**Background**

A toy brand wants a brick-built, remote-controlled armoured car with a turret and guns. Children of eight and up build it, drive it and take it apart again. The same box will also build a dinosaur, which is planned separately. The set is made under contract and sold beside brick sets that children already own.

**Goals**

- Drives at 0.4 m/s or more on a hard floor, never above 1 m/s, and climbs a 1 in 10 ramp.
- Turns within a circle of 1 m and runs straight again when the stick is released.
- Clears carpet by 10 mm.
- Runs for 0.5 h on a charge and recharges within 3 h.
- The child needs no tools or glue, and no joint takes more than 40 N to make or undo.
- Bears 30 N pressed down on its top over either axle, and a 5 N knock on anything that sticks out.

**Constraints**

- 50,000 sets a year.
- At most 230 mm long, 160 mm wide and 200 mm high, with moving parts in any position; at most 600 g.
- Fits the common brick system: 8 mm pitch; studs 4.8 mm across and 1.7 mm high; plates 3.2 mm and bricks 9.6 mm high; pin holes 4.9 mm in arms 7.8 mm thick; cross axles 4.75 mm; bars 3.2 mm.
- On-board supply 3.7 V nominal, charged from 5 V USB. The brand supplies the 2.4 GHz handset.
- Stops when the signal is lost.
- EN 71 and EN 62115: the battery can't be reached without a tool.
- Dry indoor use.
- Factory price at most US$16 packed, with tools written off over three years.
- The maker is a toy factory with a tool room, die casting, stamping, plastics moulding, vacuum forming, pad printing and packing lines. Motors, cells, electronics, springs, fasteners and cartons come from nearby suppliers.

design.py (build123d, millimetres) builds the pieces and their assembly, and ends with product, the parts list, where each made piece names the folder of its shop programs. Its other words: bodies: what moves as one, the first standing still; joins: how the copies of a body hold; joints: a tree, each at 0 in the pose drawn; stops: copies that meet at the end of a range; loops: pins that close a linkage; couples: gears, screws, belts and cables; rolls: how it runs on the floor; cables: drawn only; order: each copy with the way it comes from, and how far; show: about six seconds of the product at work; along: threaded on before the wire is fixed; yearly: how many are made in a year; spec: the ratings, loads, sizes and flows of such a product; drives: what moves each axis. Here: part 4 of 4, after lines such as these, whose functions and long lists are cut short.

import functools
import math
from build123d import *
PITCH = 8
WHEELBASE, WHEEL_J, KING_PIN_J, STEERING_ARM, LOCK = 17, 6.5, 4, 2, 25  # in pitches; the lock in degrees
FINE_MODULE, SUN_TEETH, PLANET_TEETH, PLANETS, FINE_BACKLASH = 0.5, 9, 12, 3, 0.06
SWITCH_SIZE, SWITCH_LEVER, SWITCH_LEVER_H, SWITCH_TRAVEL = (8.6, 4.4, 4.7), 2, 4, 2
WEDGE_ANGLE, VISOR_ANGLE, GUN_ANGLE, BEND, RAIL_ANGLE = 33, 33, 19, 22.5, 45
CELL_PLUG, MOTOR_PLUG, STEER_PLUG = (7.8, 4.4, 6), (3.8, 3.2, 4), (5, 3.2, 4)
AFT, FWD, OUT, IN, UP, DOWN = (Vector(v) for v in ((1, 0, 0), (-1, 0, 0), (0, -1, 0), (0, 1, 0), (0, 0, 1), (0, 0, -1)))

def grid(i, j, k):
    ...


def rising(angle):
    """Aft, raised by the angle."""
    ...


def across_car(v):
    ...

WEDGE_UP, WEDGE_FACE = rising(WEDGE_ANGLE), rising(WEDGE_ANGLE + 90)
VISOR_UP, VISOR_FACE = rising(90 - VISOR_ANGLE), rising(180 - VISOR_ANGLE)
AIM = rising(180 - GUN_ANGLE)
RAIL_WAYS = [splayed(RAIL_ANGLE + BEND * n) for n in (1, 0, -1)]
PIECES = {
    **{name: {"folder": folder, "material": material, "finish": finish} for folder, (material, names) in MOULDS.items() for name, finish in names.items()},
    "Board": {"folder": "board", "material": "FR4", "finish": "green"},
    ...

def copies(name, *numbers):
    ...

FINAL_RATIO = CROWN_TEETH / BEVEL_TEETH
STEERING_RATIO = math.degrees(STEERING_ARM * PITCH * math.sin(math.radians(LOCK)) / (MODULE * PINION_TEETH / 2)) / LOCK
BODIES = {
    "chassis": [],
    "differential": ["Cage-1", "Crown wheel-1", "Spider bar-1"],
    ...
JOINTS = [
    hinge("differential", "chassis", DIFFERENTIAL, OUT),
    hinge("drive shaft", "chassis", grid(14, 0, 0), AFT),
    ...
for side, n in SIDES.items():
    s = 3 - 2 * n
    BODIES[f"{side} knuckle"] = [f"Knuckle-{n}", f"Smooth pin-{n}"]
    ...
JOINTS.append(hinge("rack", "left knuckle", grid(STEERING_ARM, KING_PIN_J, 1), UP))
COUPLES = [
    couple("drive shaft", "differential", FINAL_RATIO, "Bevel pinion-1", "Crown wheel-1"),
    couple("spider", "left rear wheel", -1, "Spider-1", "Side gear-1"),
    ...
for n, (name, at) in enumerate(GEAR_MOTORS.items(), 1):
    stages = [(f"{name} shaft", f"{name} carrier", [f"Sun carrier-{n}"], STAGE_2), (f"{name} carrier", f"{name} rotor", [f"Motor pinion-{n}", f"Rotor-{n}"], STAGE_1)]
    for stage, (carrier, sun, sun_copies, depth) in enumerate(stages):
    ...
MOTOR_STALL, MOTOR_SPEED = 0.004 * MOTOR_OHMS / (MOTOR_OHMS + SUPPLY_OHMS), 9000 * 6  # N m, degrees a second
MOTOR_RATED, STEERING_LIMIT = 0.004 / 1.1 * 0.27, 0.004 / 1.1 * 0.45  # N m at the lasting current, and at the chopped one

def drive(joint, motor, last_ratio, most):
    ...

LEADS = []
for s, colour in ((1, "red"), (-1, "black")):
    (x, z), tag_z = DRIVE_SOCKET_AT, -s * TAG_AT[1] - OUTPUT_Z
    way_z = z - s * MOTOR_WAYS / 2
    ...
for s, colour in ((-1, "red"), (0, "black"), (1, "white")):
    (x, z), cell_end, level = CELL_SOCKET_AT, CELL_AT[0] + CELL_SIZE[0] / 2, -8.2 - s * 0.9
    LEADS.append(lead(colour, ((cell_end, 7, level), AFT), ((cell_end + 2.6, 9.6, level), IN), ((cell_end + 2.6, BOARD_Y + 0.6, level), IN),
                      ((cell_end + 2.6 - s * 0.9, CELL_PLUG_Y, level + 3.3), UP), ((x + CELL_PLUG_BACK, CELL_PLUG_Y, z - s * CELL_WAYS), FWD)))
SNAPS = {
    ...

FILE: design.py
    "Blue pin-3": ["Black bent beam 5x3-5", "Dark grey cross block-1"], "Blue pin-4": ["Black bent beam 5x3-6", "Dark grey cross block-2"],
    "Blue axle pin-8": ["Black beam 5-3"], "Blue axle pin-9": ["Black beam 5-4"], "Black pin-73": ["Dark grey cross block-3", "Tail lamp-1"],
    "Black pin-74": ["Dark grey cross block-4", "Tail lamp-2"], "Black pin-75": ["Black bent beam 5x3-7", "Black beam 5-5"],
    "Black pin-76": ["Black bent beam 5x3-8", "Black beam 5-6"], "Black pin-77": ["Black bent beam 5x3-7", "Black beam 5-5"],
    "Black pin-78": ["Black bent beam 5x3-8", "Black beam 5-6"],
}
# Each axle, stud, plug or pin's middle, and the pieces that grip it.
# The long axle pins and the aerials' pins, whose friction matters more, stand here though their lips catch too, as do the latched motor plugs
PRESSES = {
    "Gear case-1": ["Motor plate-1"], "Gear case-2": ["Motor plate-2"], "Motor plate-1": ["Motor-1"], "Motor plate-2": ["Motor-2"],
    "Rotor-1": ["Motor pinion-1"], "Rotor-2": ["Motor pinion-2"], "Switch lever-1": ["Switch cap-1"], "Cell plug-1": ["Cell socket-1"],
    "Motor plug-1": ["Motor socket-1"], "Steering plug-1": ["Steering socket-1"], "Steering magnet-1": ["Output carrier-2"],
    "Stub axle-1": ["Rim-1", "Brown half bush-1", "Grey half bush-1"],
    "Stub axle-2": ["Rim-2", "Brown half bush-2", "Grey half bush-2"], "Grey axle 7-1": ["Rim-3", "Brown half bush-3", "Grey half bush-3", "Side gear-1"],
    "Grey axle 7-2": ["Rim-4", "Brown half bush-4", "Grey half bush-4", "Side gear-2"], "Cage-1": ["Crown wheel-1"],
    "Grey axle 3-1": ["Output carrier-1", "Bevel pinion-1"], "Grey axle 4-1": ["Output carrier-2", "Pinion-1", "Grey bush-1"],
    "Black axle 5-1": ["Black cross block-1"], "Blue long pin-1": ["Black cross block-2"], "Blue long pin-2": ["Black cross block-3"],
    "Grey axle 3-2": ["Black long cross block-1"], "Grey axle 3-3": ["Black long cross block-2"], "Black long pin-1": ["Black beam 11-1"],
    "Black long pin-2": ["Black beam 11-2"], "Black long pin-3": ["Black spacer-1"], "Black long pin-4": ["Black spacer-2"],
    "Black long pin-5": ["Black spacer-3"], "Black long pin-6": ["Black spacer-4"], "Black long pin-7": ["Black beam 9-3"],
    "Black long pin-8": ["Black beam 9-4"], "Black long pin-9": ["Black bent beam 5x3-3"], "Black long pin-10": ["Black bent beam 5x3-4"],
    "Black long pin-11": ["Black bent beam 5x3-3"], "Black long pin-12": ["Black bent beam 5x3-4"], "Black long pin-13": ["Black spacer-7"],
    "Black long pin-14": ["Black spacer-8"], "Black long pin-15": ["Black spacer-9"], "Black long pin-16": ["Black spacer-10"],
    "Blue long pin-3": ["Tan bent beam 5x3-1"], "Blue long pin-4": ["Tan bent beam 5x3-2"], "Blue long pin-5": ["Black beam 15-3"],
    "Blue long pin-6": ["Black beam 15-4"], "Blue long pin-7": ["Black beam 3-3"], "Blue long pin-8": ["Black beam 3-4"],
    "Blue long pin-9": ["Black spacer-11"], "Blue long pin-10": ["Black spacer-12"], "Blue long pin-11": ["Black beam 3-5"],
    "Blue long pin-12": ["Black beam 3-6"], "Blue axle pin-1": ["Black bent beam 4x2-5"], "Blue axle pin-2": ["Black bent beam 4x2-6"],
    "Red axle 2-1": ["Black lever-1", "White lever-1"], "Red axle 2-2": ["Black lever-2", "White lever-2"],
    "Red axle 2-3": ["Tan cross block-3", "Grey long cross block-1"], "Red axle 2-4": ["Tan cross block-4", "Grey long cross block-2"],
    "Blue long pin-13": ["Black lever-1"], "Blue long pin-14": ["Black lever-2"], "Blue long pin-15": ["Black spacer-5"],
    "Blue long pin-16": ["Black spacer-6"], "Blue long pin-17": ["Brown spacer-1"], "Blue long pin-18": ["Brown spacer-2"],
    "Blue long pin-19": ["Black spacer-13"], "Blue long pin-20": ["Black spacer-14"], "Blue long pin-21": ["Black spacer-15"],
    "Blue long pin-22": ["Black spacer-16"], "Grey axle 3-4": ["Black cross block-2", "Black cross block-3"], "Blue long pin-23": ["Brown bent beam 5x3-1"],
    "Blue long pin-24": ["Brown bent beam 5x3-1"], "Blue long pin-25": ["Brown bent beam 5x3-1"], "Blue long pin-26": ["Brown bent beam 5x3-1"],
    "Black long pin-17": ["Black bent beam 4x2-7"], "Grey axle 5-1": ["Black bent beam 4x2-7", "Fang-1", "Fang-2"],
    "Black long axle pin-1": ["Brown beam 5-1", "Lamp block-1"], "Black long axle pin-2": ["Brown beam 5-2", "Lamp block-2"],
    "White half pin-1": ["Yellow lamp-1"], "White half pin-2": ["Yellow lamp-2"], "White half pin-3": ["Red lamp-1"], "White half pin-4": ["Red lamp-2"],
    "Hinge plate-1": ["Left wedge plate-1"], "Hinge plate-2": ["Right wedge plate-1"],
    "White axle 7-1": ["Black bent beam 4x2-3", "Black bent beam 4x2-4", "Bonnet link-1", "Bonnet link-2", "Left bonnet side-1", "Right bonnet side-1"],
    "Black long axle pin-3": ["Black bent beam 4x2-1", "Tan cross block-5", "Tan cross block-7"],
    "Black long axle pin-4": ["Black bent beam 4x2-2", "Tan cross block-6", "Tan cross block-8"], "Blue half pin-1": ["Tan plate 4x2-1"],
    "Blue half pin-2": ["Tan plate 4x2-2"], "Blue half pin-3": ["Tan plate 4x2-1"], "Blue half pin-4": ["Tan plate 4x2-2"], "Tan plate 4x2-1": ["Visor tile-1"],
    "Tan plate 4x2-2": ["Visor tile-2"], "Red axle 2-5": ["White bent connector-1", "White bent connector-3"],
    "Red axle 2-6": ["White bent connector-2", "White bent connector-4"], "Red axle 2-7": ["White bent connector-3", "Horn-1"],
    "Red axle 2-8": ["White bent connector-4", "Horn-2"], "White axle 6-1": ["Tan cross block-9", "Tan joiner-1"],
    "White axle 6-2": ["Tan cross block-10", "Tan joiner-2"], "White axle 6-3": ["Tan joiner-1", "Elbow-1"], "White axle 6-4": ["Tan joiner-2", "Elbow-2"],
    "White axle 9-1": ["Elbow-1", "Elbow-2", "Grey bush-2", "Grey bush-3"], "Grey axle 3-5": ["Black cross block-4", "Black cross block-8"],
    "Grey axle 3-6": ["Black cross block-5", "Black cross block-9"], "Grey axle 3-7": ["Black cross block-6", "Black cross block-10"],
    "Grey axle 3-8": ["Black cross block-7", "Black cross block-11"], "Blue long pin-27": ["Tan beam 9-1"], "Blue long pin-28": ["Tan beam 9-2"],
    "Blue half pin-5": ["Deck plate-1"], "Blue half pin-6": ["Deck plate-1"], "Blue half pin-7": ["Deck plate-1"], "Blue half pin-8": ["Deck plate-1"],
    "Blue half pin-9": ["Deck plate-1"], "Blue half pin-10": ["Deck plate-1"],
    "Deck plate-1": ["Tan brick 6x2-1", "Tan brick 6x2-2", "Brown curved slope-1", "Brown curved slope-2", "Brown curved slope-3", "Brown curved slope-4", "Brown curved slope-5", "Brown curved slope-6"],
    "Tan brick 6x2-1": ["Tan brick 4x2-1", "Tan brick 4x2-2", "Tan brick 4x2-3"], "Tan brick 6x2-2": ["Tan brick 4x2-1", "Tan brick 4x2-2", "Tan brick 4x2-3"],
    "Tan brick 4x2-1": ["Cheek brick-1", "Bracket-1"], "Tan brick 4x2-2": ["Turret core-1"], "Tan brick 4x2-3": ["Cheek brick-2", "Bracket-2"],
    "Red axle 2-9": ["Cabin panel-1", "Left cabin fairing-1"], "Red axle 2-10": ["Cabin panel-2", "Right cabin fairing-1"],
    "Grey long pin axle-1": ["Black beam 9-5", "Square connector-1"], "Grey long pin axle-2": ["Black beam 9-5", "Square connector-2"],
    "Black axle pin-1": ["Brown end connector-1"], "Black axle pin-2": ["Brown end connector-2"],
    "White axle 5-1": ["Square connector-1", "Brown bush-1", "Tan bent connector-1"],
    "White axle 5-2": ["Square connector-2", "Brown bush-2", "Tan bent connector-2"], "White axle 5-3": ["Tan bent connector-1"],
    "White axle 5-4": ["Tan bent connector-2"], "Blue axle pin-3": ["Brown joiner-1"], "Blue axle pin-4": ["Brown joiner-2"],
    "White axle 5-5": ["Brown joiner-1", "Brown joiner-2"], "Blue axle pin-5": ["Brown end connector-3"], "Blue axle pin-6": ["Brown end connector-4"],
    "Blue axle pin-7": ["Brown end connector-5"], "Blue half pin-11": ["Brown curved slope-7"], "Blue half pin-12": ["Brown curved slope-7"],
    "Blue half pin-13": ["Brown plate 2x1-1"], "Blue half pin-14": ["Brown curved slope-8"], "Blue half pin-15": ["Brown curved slope-8"],
    "Brown plate 2x1-1": ["Brown plate 2x1-2"], "Cheek brick-1": ["Left cheek-1"], "Cheek brick-2": ["Right cheek-1"], "Turret core-1": ["Tan plate 2x2-1"],
    "Tan plate 2x2-1": ["Tan curved slope-1"], "Tan axle pin-1": ["Turret core-1", "Aerial block-1", "Grey half bush-5"],
    "Tan axle pin-2": ["Turret core-1", "Aerial block-2", "Grey half bush-6"], "Barrel-1": ["Gun mount-1", "Muzzle-1"], "Barrel-2": ["Gun mount-2", "Muzzle-2"],
    "Grey long pin axle-3": ["Black long cross block-3", "Black beam 11-3"], "Grey long pin axle-4": ["Black long cross block-4", "Black beam 11-3"],
    "Blue axle pin-8": ["Dark grey cross block-3"], "Blue axle pin-9": ["Dark grey cross block-4"], "Tail lamp-1": ["Tail lens-1"],
    "Tail lamp-2": ["Tail lens-2"],
}
JOINS = [
    *[[a, b, how] for how, table in (("snap", SNAPS), ("press", PRESSES)) for a, others in table.items() for b in others],
    *[[part, "Board-1", "solder"] for part in ("USB socket-1", "Switch-1", "Cell socket-1", "Motor socket-1", "Steering socket-1")],
    ["Cell pad-1", "Left shell-1", "glue"],
    *[[pad, "Cell-1", "glue"] for pad in ("Cell pad-1", "Cell cushion-1")],
]


def put(way, *names):
    """A step of the assembly; the first piece of a group comes from no way."""
    return {"put": list(names)} if way is None else {"put": list(names), "from": tuple(way), "travel": round(140 + 80 * abs(way.X))}


def plug_in(way, name):
    """A plug is lowered in front of its socket and pushed home."""
    return {"put": [name], "path": [tuple(way * (CELL_PLUG[2] + 0.5)), tuple(IN * 3 * PITCH)]}


def aside(way, name, *steps):
    """A group that is built aside, then put on."""
    return [{"group": name, "steps": list(steps)}, put(way, f"@{name}")]


def gear_motor(n, name, way, *output):
    """The stages go into the gear case from its open end."""
    first = 2 * PLANETS * (n - 1) + 1
    return aside(
        IN, f"{name} gear motor", put(None, f"Gear case-{n}"), *output,
        put(way, *copies("Planet", *range(first, first + PLANETS))), put(way, f"Sun carrier-{n}"), put(way, *copies("Planet", *range(first + PLANETS, first + 2 * PLANETS))),
        *aside(way, f"{name} motor", put(None, f"Motor-{n}", f"Rotor-{n}"), put(-way, f"Motor plate-{n}"), put(-way, f"Motor pinion-{n}")))


ORDER = [
    # At the factory. All goes into the left shell from above and is plugged in view; the lid comes last.
    {"group": "power unit", "steps": [
        put(None, "Left shell-1"), put(IN, "Cell pad-1"), put(IN, "Cell-1"), put(IN, "Cell cushion-1"),
        *gear_motor(1, "drive", FWD, put(FWD, "Output carrier-1")),
        *gear_motor(2, "steering", AFT, *aside(AFT, "steering output", put(None, "Output carrier-2"), put(FWD, "Steering magnet-1"))),
        *aside(IN, "receiver", put(None, "Board-1"), put(IN, "USB socket-1", "Cell socket-1", "Motor socket-1", "Steering socket-1"),
               put(IN, "Switch-1", "Switch lever-1"), put(IN, "Switch cap-1")),
        put(IN, *copies("Board screw", 1, 2)), plug_in(FWD, "Motor plug-1"), plug_in(AFT, "Steering plug-1"), plug_in(AFT, "Cell plug-1"),
        put(IN, "Right shell-1"),
        put(IN, *copies("Shell screw", 1, 2, 3, 4))]},
    *[{"group": f"{name} wheel", "steps": [put(None, f"Rim-{n}"), put(OUT, f"Tyre-{n}")]}
      for n, name in enumerate(("left front", "right front", "left rear", "right rear"), 1)],
    # By the owner, without tools
    {"group": "rear axle", "steps": [
        put(None, "Frame-1"), put(UP, "Bevel pinion-1"), put(FWD, "Grey axle 3-1"),
        {"group": "differential", "steps": [put(None, "Cage-1"), put(OUT, "Side gear-2"),
                                            *aside(OUT, "spider", put(None, "Spider bar-1"), put(UP, "Spider-1")), put(OUT, "Side gear-1"), put(OUT, "Crown wheel-1")]},
        {"put": ["@differential"], "path": [tuple(AFT * PITCH / 2), tuple(UP * 5 * PITCH)]},
        put(OUT, "Grey axle 7-1"), put(IN, "Grey axle 7-2")]},
    put(None, "@power unit"), put(AFT, "@rear axle"), put(FWD, "Grey axle 4-1"), put(FWD, "Grey bush-1"), put(FWD, "Pinion-1"),
    *aside(DOWN, "front axle",
        put(None, "Black beam 9-1"), put(UP, "Grey axle 3-3"), put(UP, "Black long cross block-2", "Grey axle 3-2"), put(OUT, *copies("Black pin", 2, 4)),
        put(OUT, "Black bent beam 5x3-2"),
        *aside(UP, "left upright", put(None, "Black bent beam 5x3-1"), put(OUT, *copies("Black pin", 1, 3)), put(OUT, "Black long cross block-1")),
        *aside(UP, "right stub axle", put(None, "Knuckle-2"), put(OUT, "Stub axle-2")),
        *aside(UP, "left stub axle", put(None, "Knuckle-1"), put(IN, "Stub axle-1")),
        put(UP, *copies("Blue long pin", 1, 2)), put(UP, *copies("Smooth pin", 1, 2), *copies("Black cross block", 2, 3)), put(UP, "Rack-1", "Black beam 9-2")),
    put(FWD, "Black cross block-1"), put(IN, "Black axle 5-1"), put(OUT, "Black beam 5-1"), put(IN, "Black beam 5-2"), put(OUT, "Black pin-5"),
    put(IN, "Black pin-6"), put(OUT, "Black long pin-1"), put(OUT, "Black beam 11-1"), put(OUT, "Black pin-9"), put(OUT, "Black long pin-7"),
    put(OUT, "Black beam 9-3"), put(IN, "Black pin-17"), put(IN, "Black bent beam 5x3-3", "Black long pin-2"), put(IN, *copies("Black pin", 11, 13, 15)),
    put(IN, "Black beam 5-3", "Black beam 11-2", "Black bent beam 5x3-5", *copies("Black long pin", 9, 11)), put(IN, "Black pin-10"),
    put(IN, "Black long pin-8"), put(IN, "Black long cross block-3"),
    *aside(IN, "right rear side frame",
        put(None, "Black beam 9-4"), put(OUT, "Black pin-18"), put(OUT, "Black bent beam 5x3-4"),
        put(OUT, *copies("Black pin", 12, 14, 16), *copies("Black long pin", 10, 12)),
        put(OUT, "Black beam 5-4", "Black bent beam 5x3-6", "Black long cross block-4")),
    put(OUT, "Black long pin-3"), put(OUT, "Black spacer-1"), put(IN, "Black long pin-4"), put(OUT, *copies("Black pin", 27, 29, 31, 33, 35)),
    put(OUT, "Black beam 15-1"), put(OUT, "Black pin-39"), put(OUT, "Black beam 3-5"), put(IN, "Blue long pin-11"), put(IN, "Black beam 15-3"),
    put(IN, "Black pin-19"), put(IN, "Blue long pin-5"), put(IN, "Black bent beam 4x2-1", "Black spacer-2"), put(IN, *copies("Black pin", 28, 30, 32, 34, 36)),
    put(IN, "Black beam 15-2"), put(IN, "Black pin-40"), put(IN, *copies("Grey axle 3", 5, 7)), put(IN, *copies("Black cross block", 4, 6)),
    *aside(IN, "right top rail",
        put(None, "Black beam 15-4"), put(IN, "Blue long pin-12"), put(IN, "Black beam 3-6"),
        put(OUT, "Black pin-20", "Blue long pin-6", *copies("Grey axle 3", 6, 8)), put(OUT, "Black bent beam 4x2-2", *copies("Black cross block", 5, 7))),
    put(OUT, "Blue long pin-3"), put(IN, "Blue long pin-4"), put(OUT, "Tan bent beam 5x3-1", "Blue axle pin-1"),
    put(IN, "Tan bent beam 5x3-2", "Blue axle pin-2"), put(OUT, *copies("Black pin", 7, 21, 23, 25, 41, 43, 45)),
    put(IN, *copies("Black pin", 8, 22, 24, 26, 42, 44, 46)), put(OUT, "Black long pin-5"), put(IN, "Black long pin-6"), put(OUT, "Blue long pin-15"),
    *aside(FWD, "nose",
        put(None, "Brown bent beam 5x3-1"), put(OUT, *copies("Blue long pin", 23, 24, 25)), put(OUT, "Brown beam 5-1", "Hinge plate-1"),
        put(IN, "Black long pin-17"), put(IN, "Black bent beam 4x2-7", "Hinge plate-2"), put(WEDGE_FACE, "Left wedge plate-1", "Right wedge plate-1"),
        put(OUT, "Blue long pin-26", "Black long axle pin-1"), put(OUT, "White spacer-1", "Bonnet link-1"), put(IN, "Brown beam 5-2", "White axle 7-1"),
        put(IN, "Black long axle pin-2", "Black spacer-17"), put(IN, "Grey axle 5-1", "White spacer-2", "Bonnet link-2"),
        put(OUT, "Fang-1", "Lamp block-1", "Left bonnet side-1"), put(IN, "Fang-2", "Lamp block-2", "Right bonnet side-1"),
        put(FWD, *copies("White half pin", 3, 4)), put(FWD, *copies("White half pin", 1, 2), *copies("Red lamp", 1, 2)), put(FWD, *copies("Yellow lamp", 1, 2))),
    put(OUT, "Black bent beam 5x3-7", "Black beam 3-1", *copies("Black bent beam 4x2", 3, 5), "Grey cross block-1", *copies("Black spacer", 3, 5)),
    put(IN, "Blue long pin-16"),
    put(IN, "Black bent beam 5x3-8", "Black beam 3-2", *copies("Black bent beam 4x2", 4, 6), "Grey cross block-2", *copies("Black spacer", 4, 6)),
    put(OUT, "Black pin-37"), put(IN, "Black pin-38"), put(OUT, *copies("Black long pin", 13, 15), *copies("Blue long pin", 7, 9)),
    put(OUT, "Black beam 3-3", *copies("Black spacer", 7, 9, 11)), put(IN, *copies("Black long pin", 14, 16), *copies("Blue long pin", 8, 10)),
    put(IN, "Black beam 3-4", *copies("Black spacer", 8, 10, 12)), put(OUT, "Blue long pin-17"), put(OUT, "Brown spacer-1"),
    *aside(OUT, "left rear hanger", put(None, "Grey long cross block-1"), put(AFT, "Red axle 2-3"), put(AFT, "Tan cross block-3")),
    put(OUT, "Blue long pin-13"), put(OUT, "Black lever-1"),
    *aside(OUT, "left sill", put(None, "Tan bent beam 5x3-3"), put(IN, "Tan pin-1"), put(IN, "Tan cross block-1")),
    put(OUT, *copies("Blue long pin", 19, 21)), put(OUT, *copies("Black cross block", 8, 10)),
    put(OUT, "Blue beam 7-1", "Blue beam 5-1", *copies("Black spacer", 13, 15)), put(IN, "Blue long pin-18"), put(IN, "Brown spacer-2"),
    *aside(IN, "right rear hanger", put(None, "Grey long cross block-2"), put(AFT, "Red axle 2-4"), put(AFT, "Tan cross block-4")),
    put(IN, "Blue long pin-14"), put(IN, "Black lever-2"),
    *aside(IN, "right sill", put(None, "Tan bent beam 5x3-4"), put(OUT, "Tan pin-2"), put(OUT, "Tan cross block-2")),
    put(IN, *copies("Blue long pin", 20, 22)), put(IN, *copies("Black cross block", 9, 11)),
    put(IN, "Blue beam 7-2", "Blue beam 5-2", *copies("Black spacer", 14, 16)), put(OUT, "Red axle 2-1"), put(OUT, "White lever-1"), put(IN, "Red axle 2-2"),
    put(IN, "White lever-2"), put(OUT, *copies("Black pin", 57, 59)), put(OUT, "Left nose fairing-1"), put(IN, *copies("Black pin", 58, 60)),
    put(IN, "Right nose fairing-1"), put(IN, "Grey axle 3-4"), put(OUT, "Wing cap-1", "Blue pin-1", *copies("Black pin", 47, 49, 51, 53, 55)),
    put(OUT, "Tan cross block-9"), put(OUT, "Tan left wing-1", "Brown right wing-1", "Arch-1", "Side cover-1"),
    put(IN, "Wing cap-2", "Blue pin-2", *copies("Black pin", 48, 50, 52, 54, 56)), put(IN, "Tan cross block-10"),
    put(IN, "Tan right wing-1", "Brown left wing-1", "Arch-2", "Side cover-2"), put(UP, *copies("Grey long pin axle", 3, 4)), put(UP, "Black beam 11-3"),
    put(UP, *copies("Black pin", 71, 72)), put(UP, "Black beam 11-4"), put(OUT, "Blue pin-3"), put(IN, "Blue pin-4"),
    put(OUT, "Dark grey cross block-1", "Blue axle pin-8", *copies("Black pin", 75, 77)), put(OUT, "Dark grey cross block-3", "Black beam 5-5"),
    put(IN, "Dark grey cross block-2", "Blue axle pin-9", *copies("Black pin", 76, 78)), put(IN, "Dark grey cross block-4", "Black beam 5-6"),
    put(AFT, *copies("Black pin", 73, 74)), put(AFT, *copies("Tail lamp", 1, 2)), put(AFT, *copies("Tail lens", 1, 2)),
    put(UP, "Black pin-68", "Blue long pin-28"), put(UP, "Tan beam 9-2"), put(UP, "Black pin-70"),
    *aside(UP, "right cabin side", put(None, "Right cabin fairing-1"), put(FWD, "Red axle 2-10"), put(FWD, "Cabin panel-2")),
    put(UP, "Black pin-67", "Blue long pin-27"), put(UP, "Tan beam 9-1"), put(UP, "Black pin-69"),
    *aside(UP, "left cabin side", put(None, "Left cabin fairing-1"), put(FWD, "Red axle 2-9"), put(FWD, "Cabin panel-1")),
    put(UP, *copies("Black pin", 63, 64, 65, 66)), put(UP, *copies("Tan beam 9", 3, 4)), put(UP, *copies("Blue half pin", 5, 6, 7, 8, 9, 10)),
    put(UP, "Deck plate-1"), put(UP, "Tan brick 6x2-2"), put(UP, "Tan brick 6x2-1"), put(UP, "Tan brick 4x2-2", *copies("Brown curved slope", 2, 5)),
    put(UP, *copies("Tan brick 4x2", 1, 3), *copies("Brown curved slope", 1, 3, 4, 6)), put(IN, "White axle 9-1"), put(OUT, "Grey bush-2"),
    *aside(OUT, "left rail end", put(None, "Elbow-1"), put(FWD, "White axle 6-3"), put(FWD, "Tan joiner-1")),
    put(IN, "Grey bush-3"),
    *aside(IN, "right rail end", put(None, "Elbow-2"), put(FWD, "White axle 6-4"), put(FWD, "Tan joiner-2")),
    put(UP, "Black pin-62"), put(FWD, "White axle 6-2"), put(UP, "White bent connector-2"), put(across_car(RAIL_WAYS[1]), "Red axle 2-6"),
    put(IN, "Black long axle pin-4"),
    *aside(IN, "right visor",
        put(None, "Visor tile-2"), put(-VISOR_FACE, "Tan plate 4x2-2"), put(-VISOR_FACE, *copies("Blue half pin", 2, 4)),
        put(-VISOR_FACE, *copies("Tan cross block", 6, 8))),
    put(across_car(RAIL_WAYS[1]), "White bent connector-4"), put(across_car(RAIL_WAYS[2]), "Red axle 2-8"), put(across_car(RAIL_WAYS[2]), "Horn-2"),
    put(UP, "Black pin-61"), put(FWD, "White axle 6-1"), put(UP, "White bent connector-1"), put(RAIL_WAYS[1], "Red axle 2-5"),
    put(OUT, "Black long axle pin-3"),
    *aside(OUT, "left visor",
        put(None, "Visor tile-1"), put(-VISOR_FACE, "Tan plate 4x2-1"), put(-VISOR_FACE, *copies("Blue half pin", 1, 3)),
        put(-VISOR_FACE, *copies("Tan cross block", 5, 7))),
    put(RAIL_WAYS[1], "White bent connector-3"), put(RAIL_WAYS[2], "Red axle 2-7"), put(RAIL_WAYS[2], "Horn-1"),
    *aside(UP, "cage beam", put(None, "Black beam 9-5"), put(UP, "Grey long pin axle-2")),
    put(UP, "Grey long pin axle-1"), put(UP, *copies("Blue axle pin", 5, 7)),
    *aside(UP, "roll cage",
        put(None, "White axle 5-5"), put(IN, "Brown joiner-1"), put(IN, "Brown joiner-2"), put(IN, "Blue axle pin-4"), put(IN, "Tan bent connector-2"),
        put(FWD, "White axle 5-2"), put(FWD, "Brown bush-2"), put(FWD, "Square connector-2"), put(OUT, "Black axle pin-2", "Blue axle pin-3"),
        put(OUT, "Brown end connector-2", "Tan bent connector-1"), put(FWD, "White axle 5-1"), put(FWD, "Brown bush-1"),
        *aside(FWD, "left cage corner", put(None, "Square connector-1"), put(IN, "Black axle pin-1"), put(IN, "Brown end connector-1")),
        put(FWD, "Blue half pin-15"),
        *aside(FWD, "right turret front", put(None, "Brown curved slope-8"), put(AFT, "Blue half pin-14"), put(AFT, "Brown end connector-5")),
        put(FWD, "Blue half pin-11"),
        *aside(FWD, "left turret front", put(None, "Brown curved slope-7"), put(AFT, "Blue half pin-12"), put(AFT, "Brown end connector-3")),
        put(rising(-BEND), *copies("White axle 5", 3, 4))),
    put(UP, "Turret core-1", "Bracket-1"),
    *aside(OUT, "left aerial pin", put(None, "Tan axle pin-1"), put(IN, "Grey half bush-5")),
    put(UP, "Bracket-2"),
    *aside(IN, "right aerial pin", put(None, "Tan axle pin-2"), put(OUT, "Grey half bush-6")),
    put(UP, "Blue axle pin-6"), put(UP, "Brown end connector-4"), put(OUT, "Gun pin-1"), put(IN, "Gun pin-2"), put(FWD, "Blue half pin-13"),
    put(FWD, "Brown plate 2x1-1"), put(FWD, "Brown plate 2x1-2"), put(OUT, "Aerial block-1", "Gun mount-1"), put(IN, "Aerial block-2", "Gun mount-2"),
    put(AIM, *copies("Barrel", 1, 2)), put(AIM, *copies("Muzzle", 1, 2)), put(UP, *copies("Cheek brick", 1, 2), "Tan plate 2x2-1"),
    put(UP, "Left cheek-1", "Right cheek-1", "Tan curved slope-1"), put(OUT, *copies("Grey half bush", 1, 3)),
    put(OUT, "@left front wheel", "@left rear wheel"), put(OUT, *copies("Brown half bush", 1, 3)), put(IN, *copies("Grey half bush", 2, 4)),
    put(IN, "@right front wheel", "@right rear wheel"), put(IN, *copies("Brown half bush", 2, 4)),
]

product = {
    "name": "Brick-built RC armoured car",
    "yearly": 50000,
    "pieces": PIECES,
    "bodies": BODIES,
    "joins": JOINS,
    "joints": JOINTS,
    "stops": [
        {"joint": "left knuckle", "at": LOCK, "between": ["Knuckle-1", "Black long cross block-1"]},
        {"joint": "left knuckle", "at": -LOCK, "between": ["Knuckle-2", "Black long cross block-2"]},
        *[{"joint": "switch", "at": end, "between": ["Switch lever-1", "Switch-1"]} for end in (-SWITCH_TRAVEL, 0)],
    ],
    "loops": [{"between": ["rack", "right knuckle"], "at": tuple(grid(STEERING_ARM, -KING_PIN_J, 1)), "axis": tuple(UP)}],
    "couples": COUPLES,
    "drives": [drive("differential", 1, FINAL_RATIO, MOTOR_STALL), drive("left knuckle", 2, STEERING_RATIO, STEERING_LIMIT)],
    "rolls": {"along": tuple(FWD), "driven_by": "differential",
              "wheels": [["left front wheel", "Tyre-1"], ["right front wheel", "Tyre-2"], ["differential", "Tyre-3"], ["differential", "Tyre-4"]]},
    # Rails: USB 5 V, 0.25 A, feeds the TP4056 charger (235 mA, stopped by the cell's thermistor).
    #   The cell, 3.7 V and 1.3 A with both motors stalled, comes by three leads to the JST PH socket; the slide switch gates an AO3401A (4 A) that feeds the motor rail.
    #   The MCP1700 makes 3 V, 20 mA, for the ATtiny404 and the XN297 radio with its printed antenna.
    # Drive motor: bridge A of the DRV8847, two leads to a two-way JST GH socket; 0.3 A running, 0.8 A stalled, which the controller reads at a shunt and cuts after 1 s.
    # Steering motor: bridge B, two leads to a three-way JST GH socket; chopped at 0.45 A. The bridge rests once the angle is reached, or after 0.5 s without movement.
    # Steering angle: a DRV5053PA Hall sensor (range 35 mT) on the board, 3 mA from the motor rail, reads the ring magnet through the gear case
    #   (0 straight ahead, 17 mT of either sign at the locks); it needs no lead, and a 10k/22k divider keeps its signal under the controller's 3 V.
    # There are no brakes; bridge A shorts the drive motor to stop the car.
    # The 2.4 GHz handset is a controller in a case of its own. It and the loose USB charging lead are packed with the kit, and left out here.
    # Stop: the slide switch cuts the motor rail; the controller also stops on loss of signal and while the USB plug is in.
    "cables": LEADS,
    "order": ORDER,
    "show": [
        {"move": {"differential": 540}, "seconds": 1.6},
        {"move": {"left knuckle": LOCK, "left gun": 60, "right gun": 60}, "seconds": 0.9},
        {"move": {"left knuckle": -LOCK}, "seconds": 1.1},
        {"move": {"left knuckle": 0, "left gun": 0, "right gun": 0}, "seconds": 0.8},
        {"move": {"differential": 0}, "seconds": 1.6},
    ],
    "spec": {"grams": 475, "volts": 3.7, "run_hours": 0.5},
}
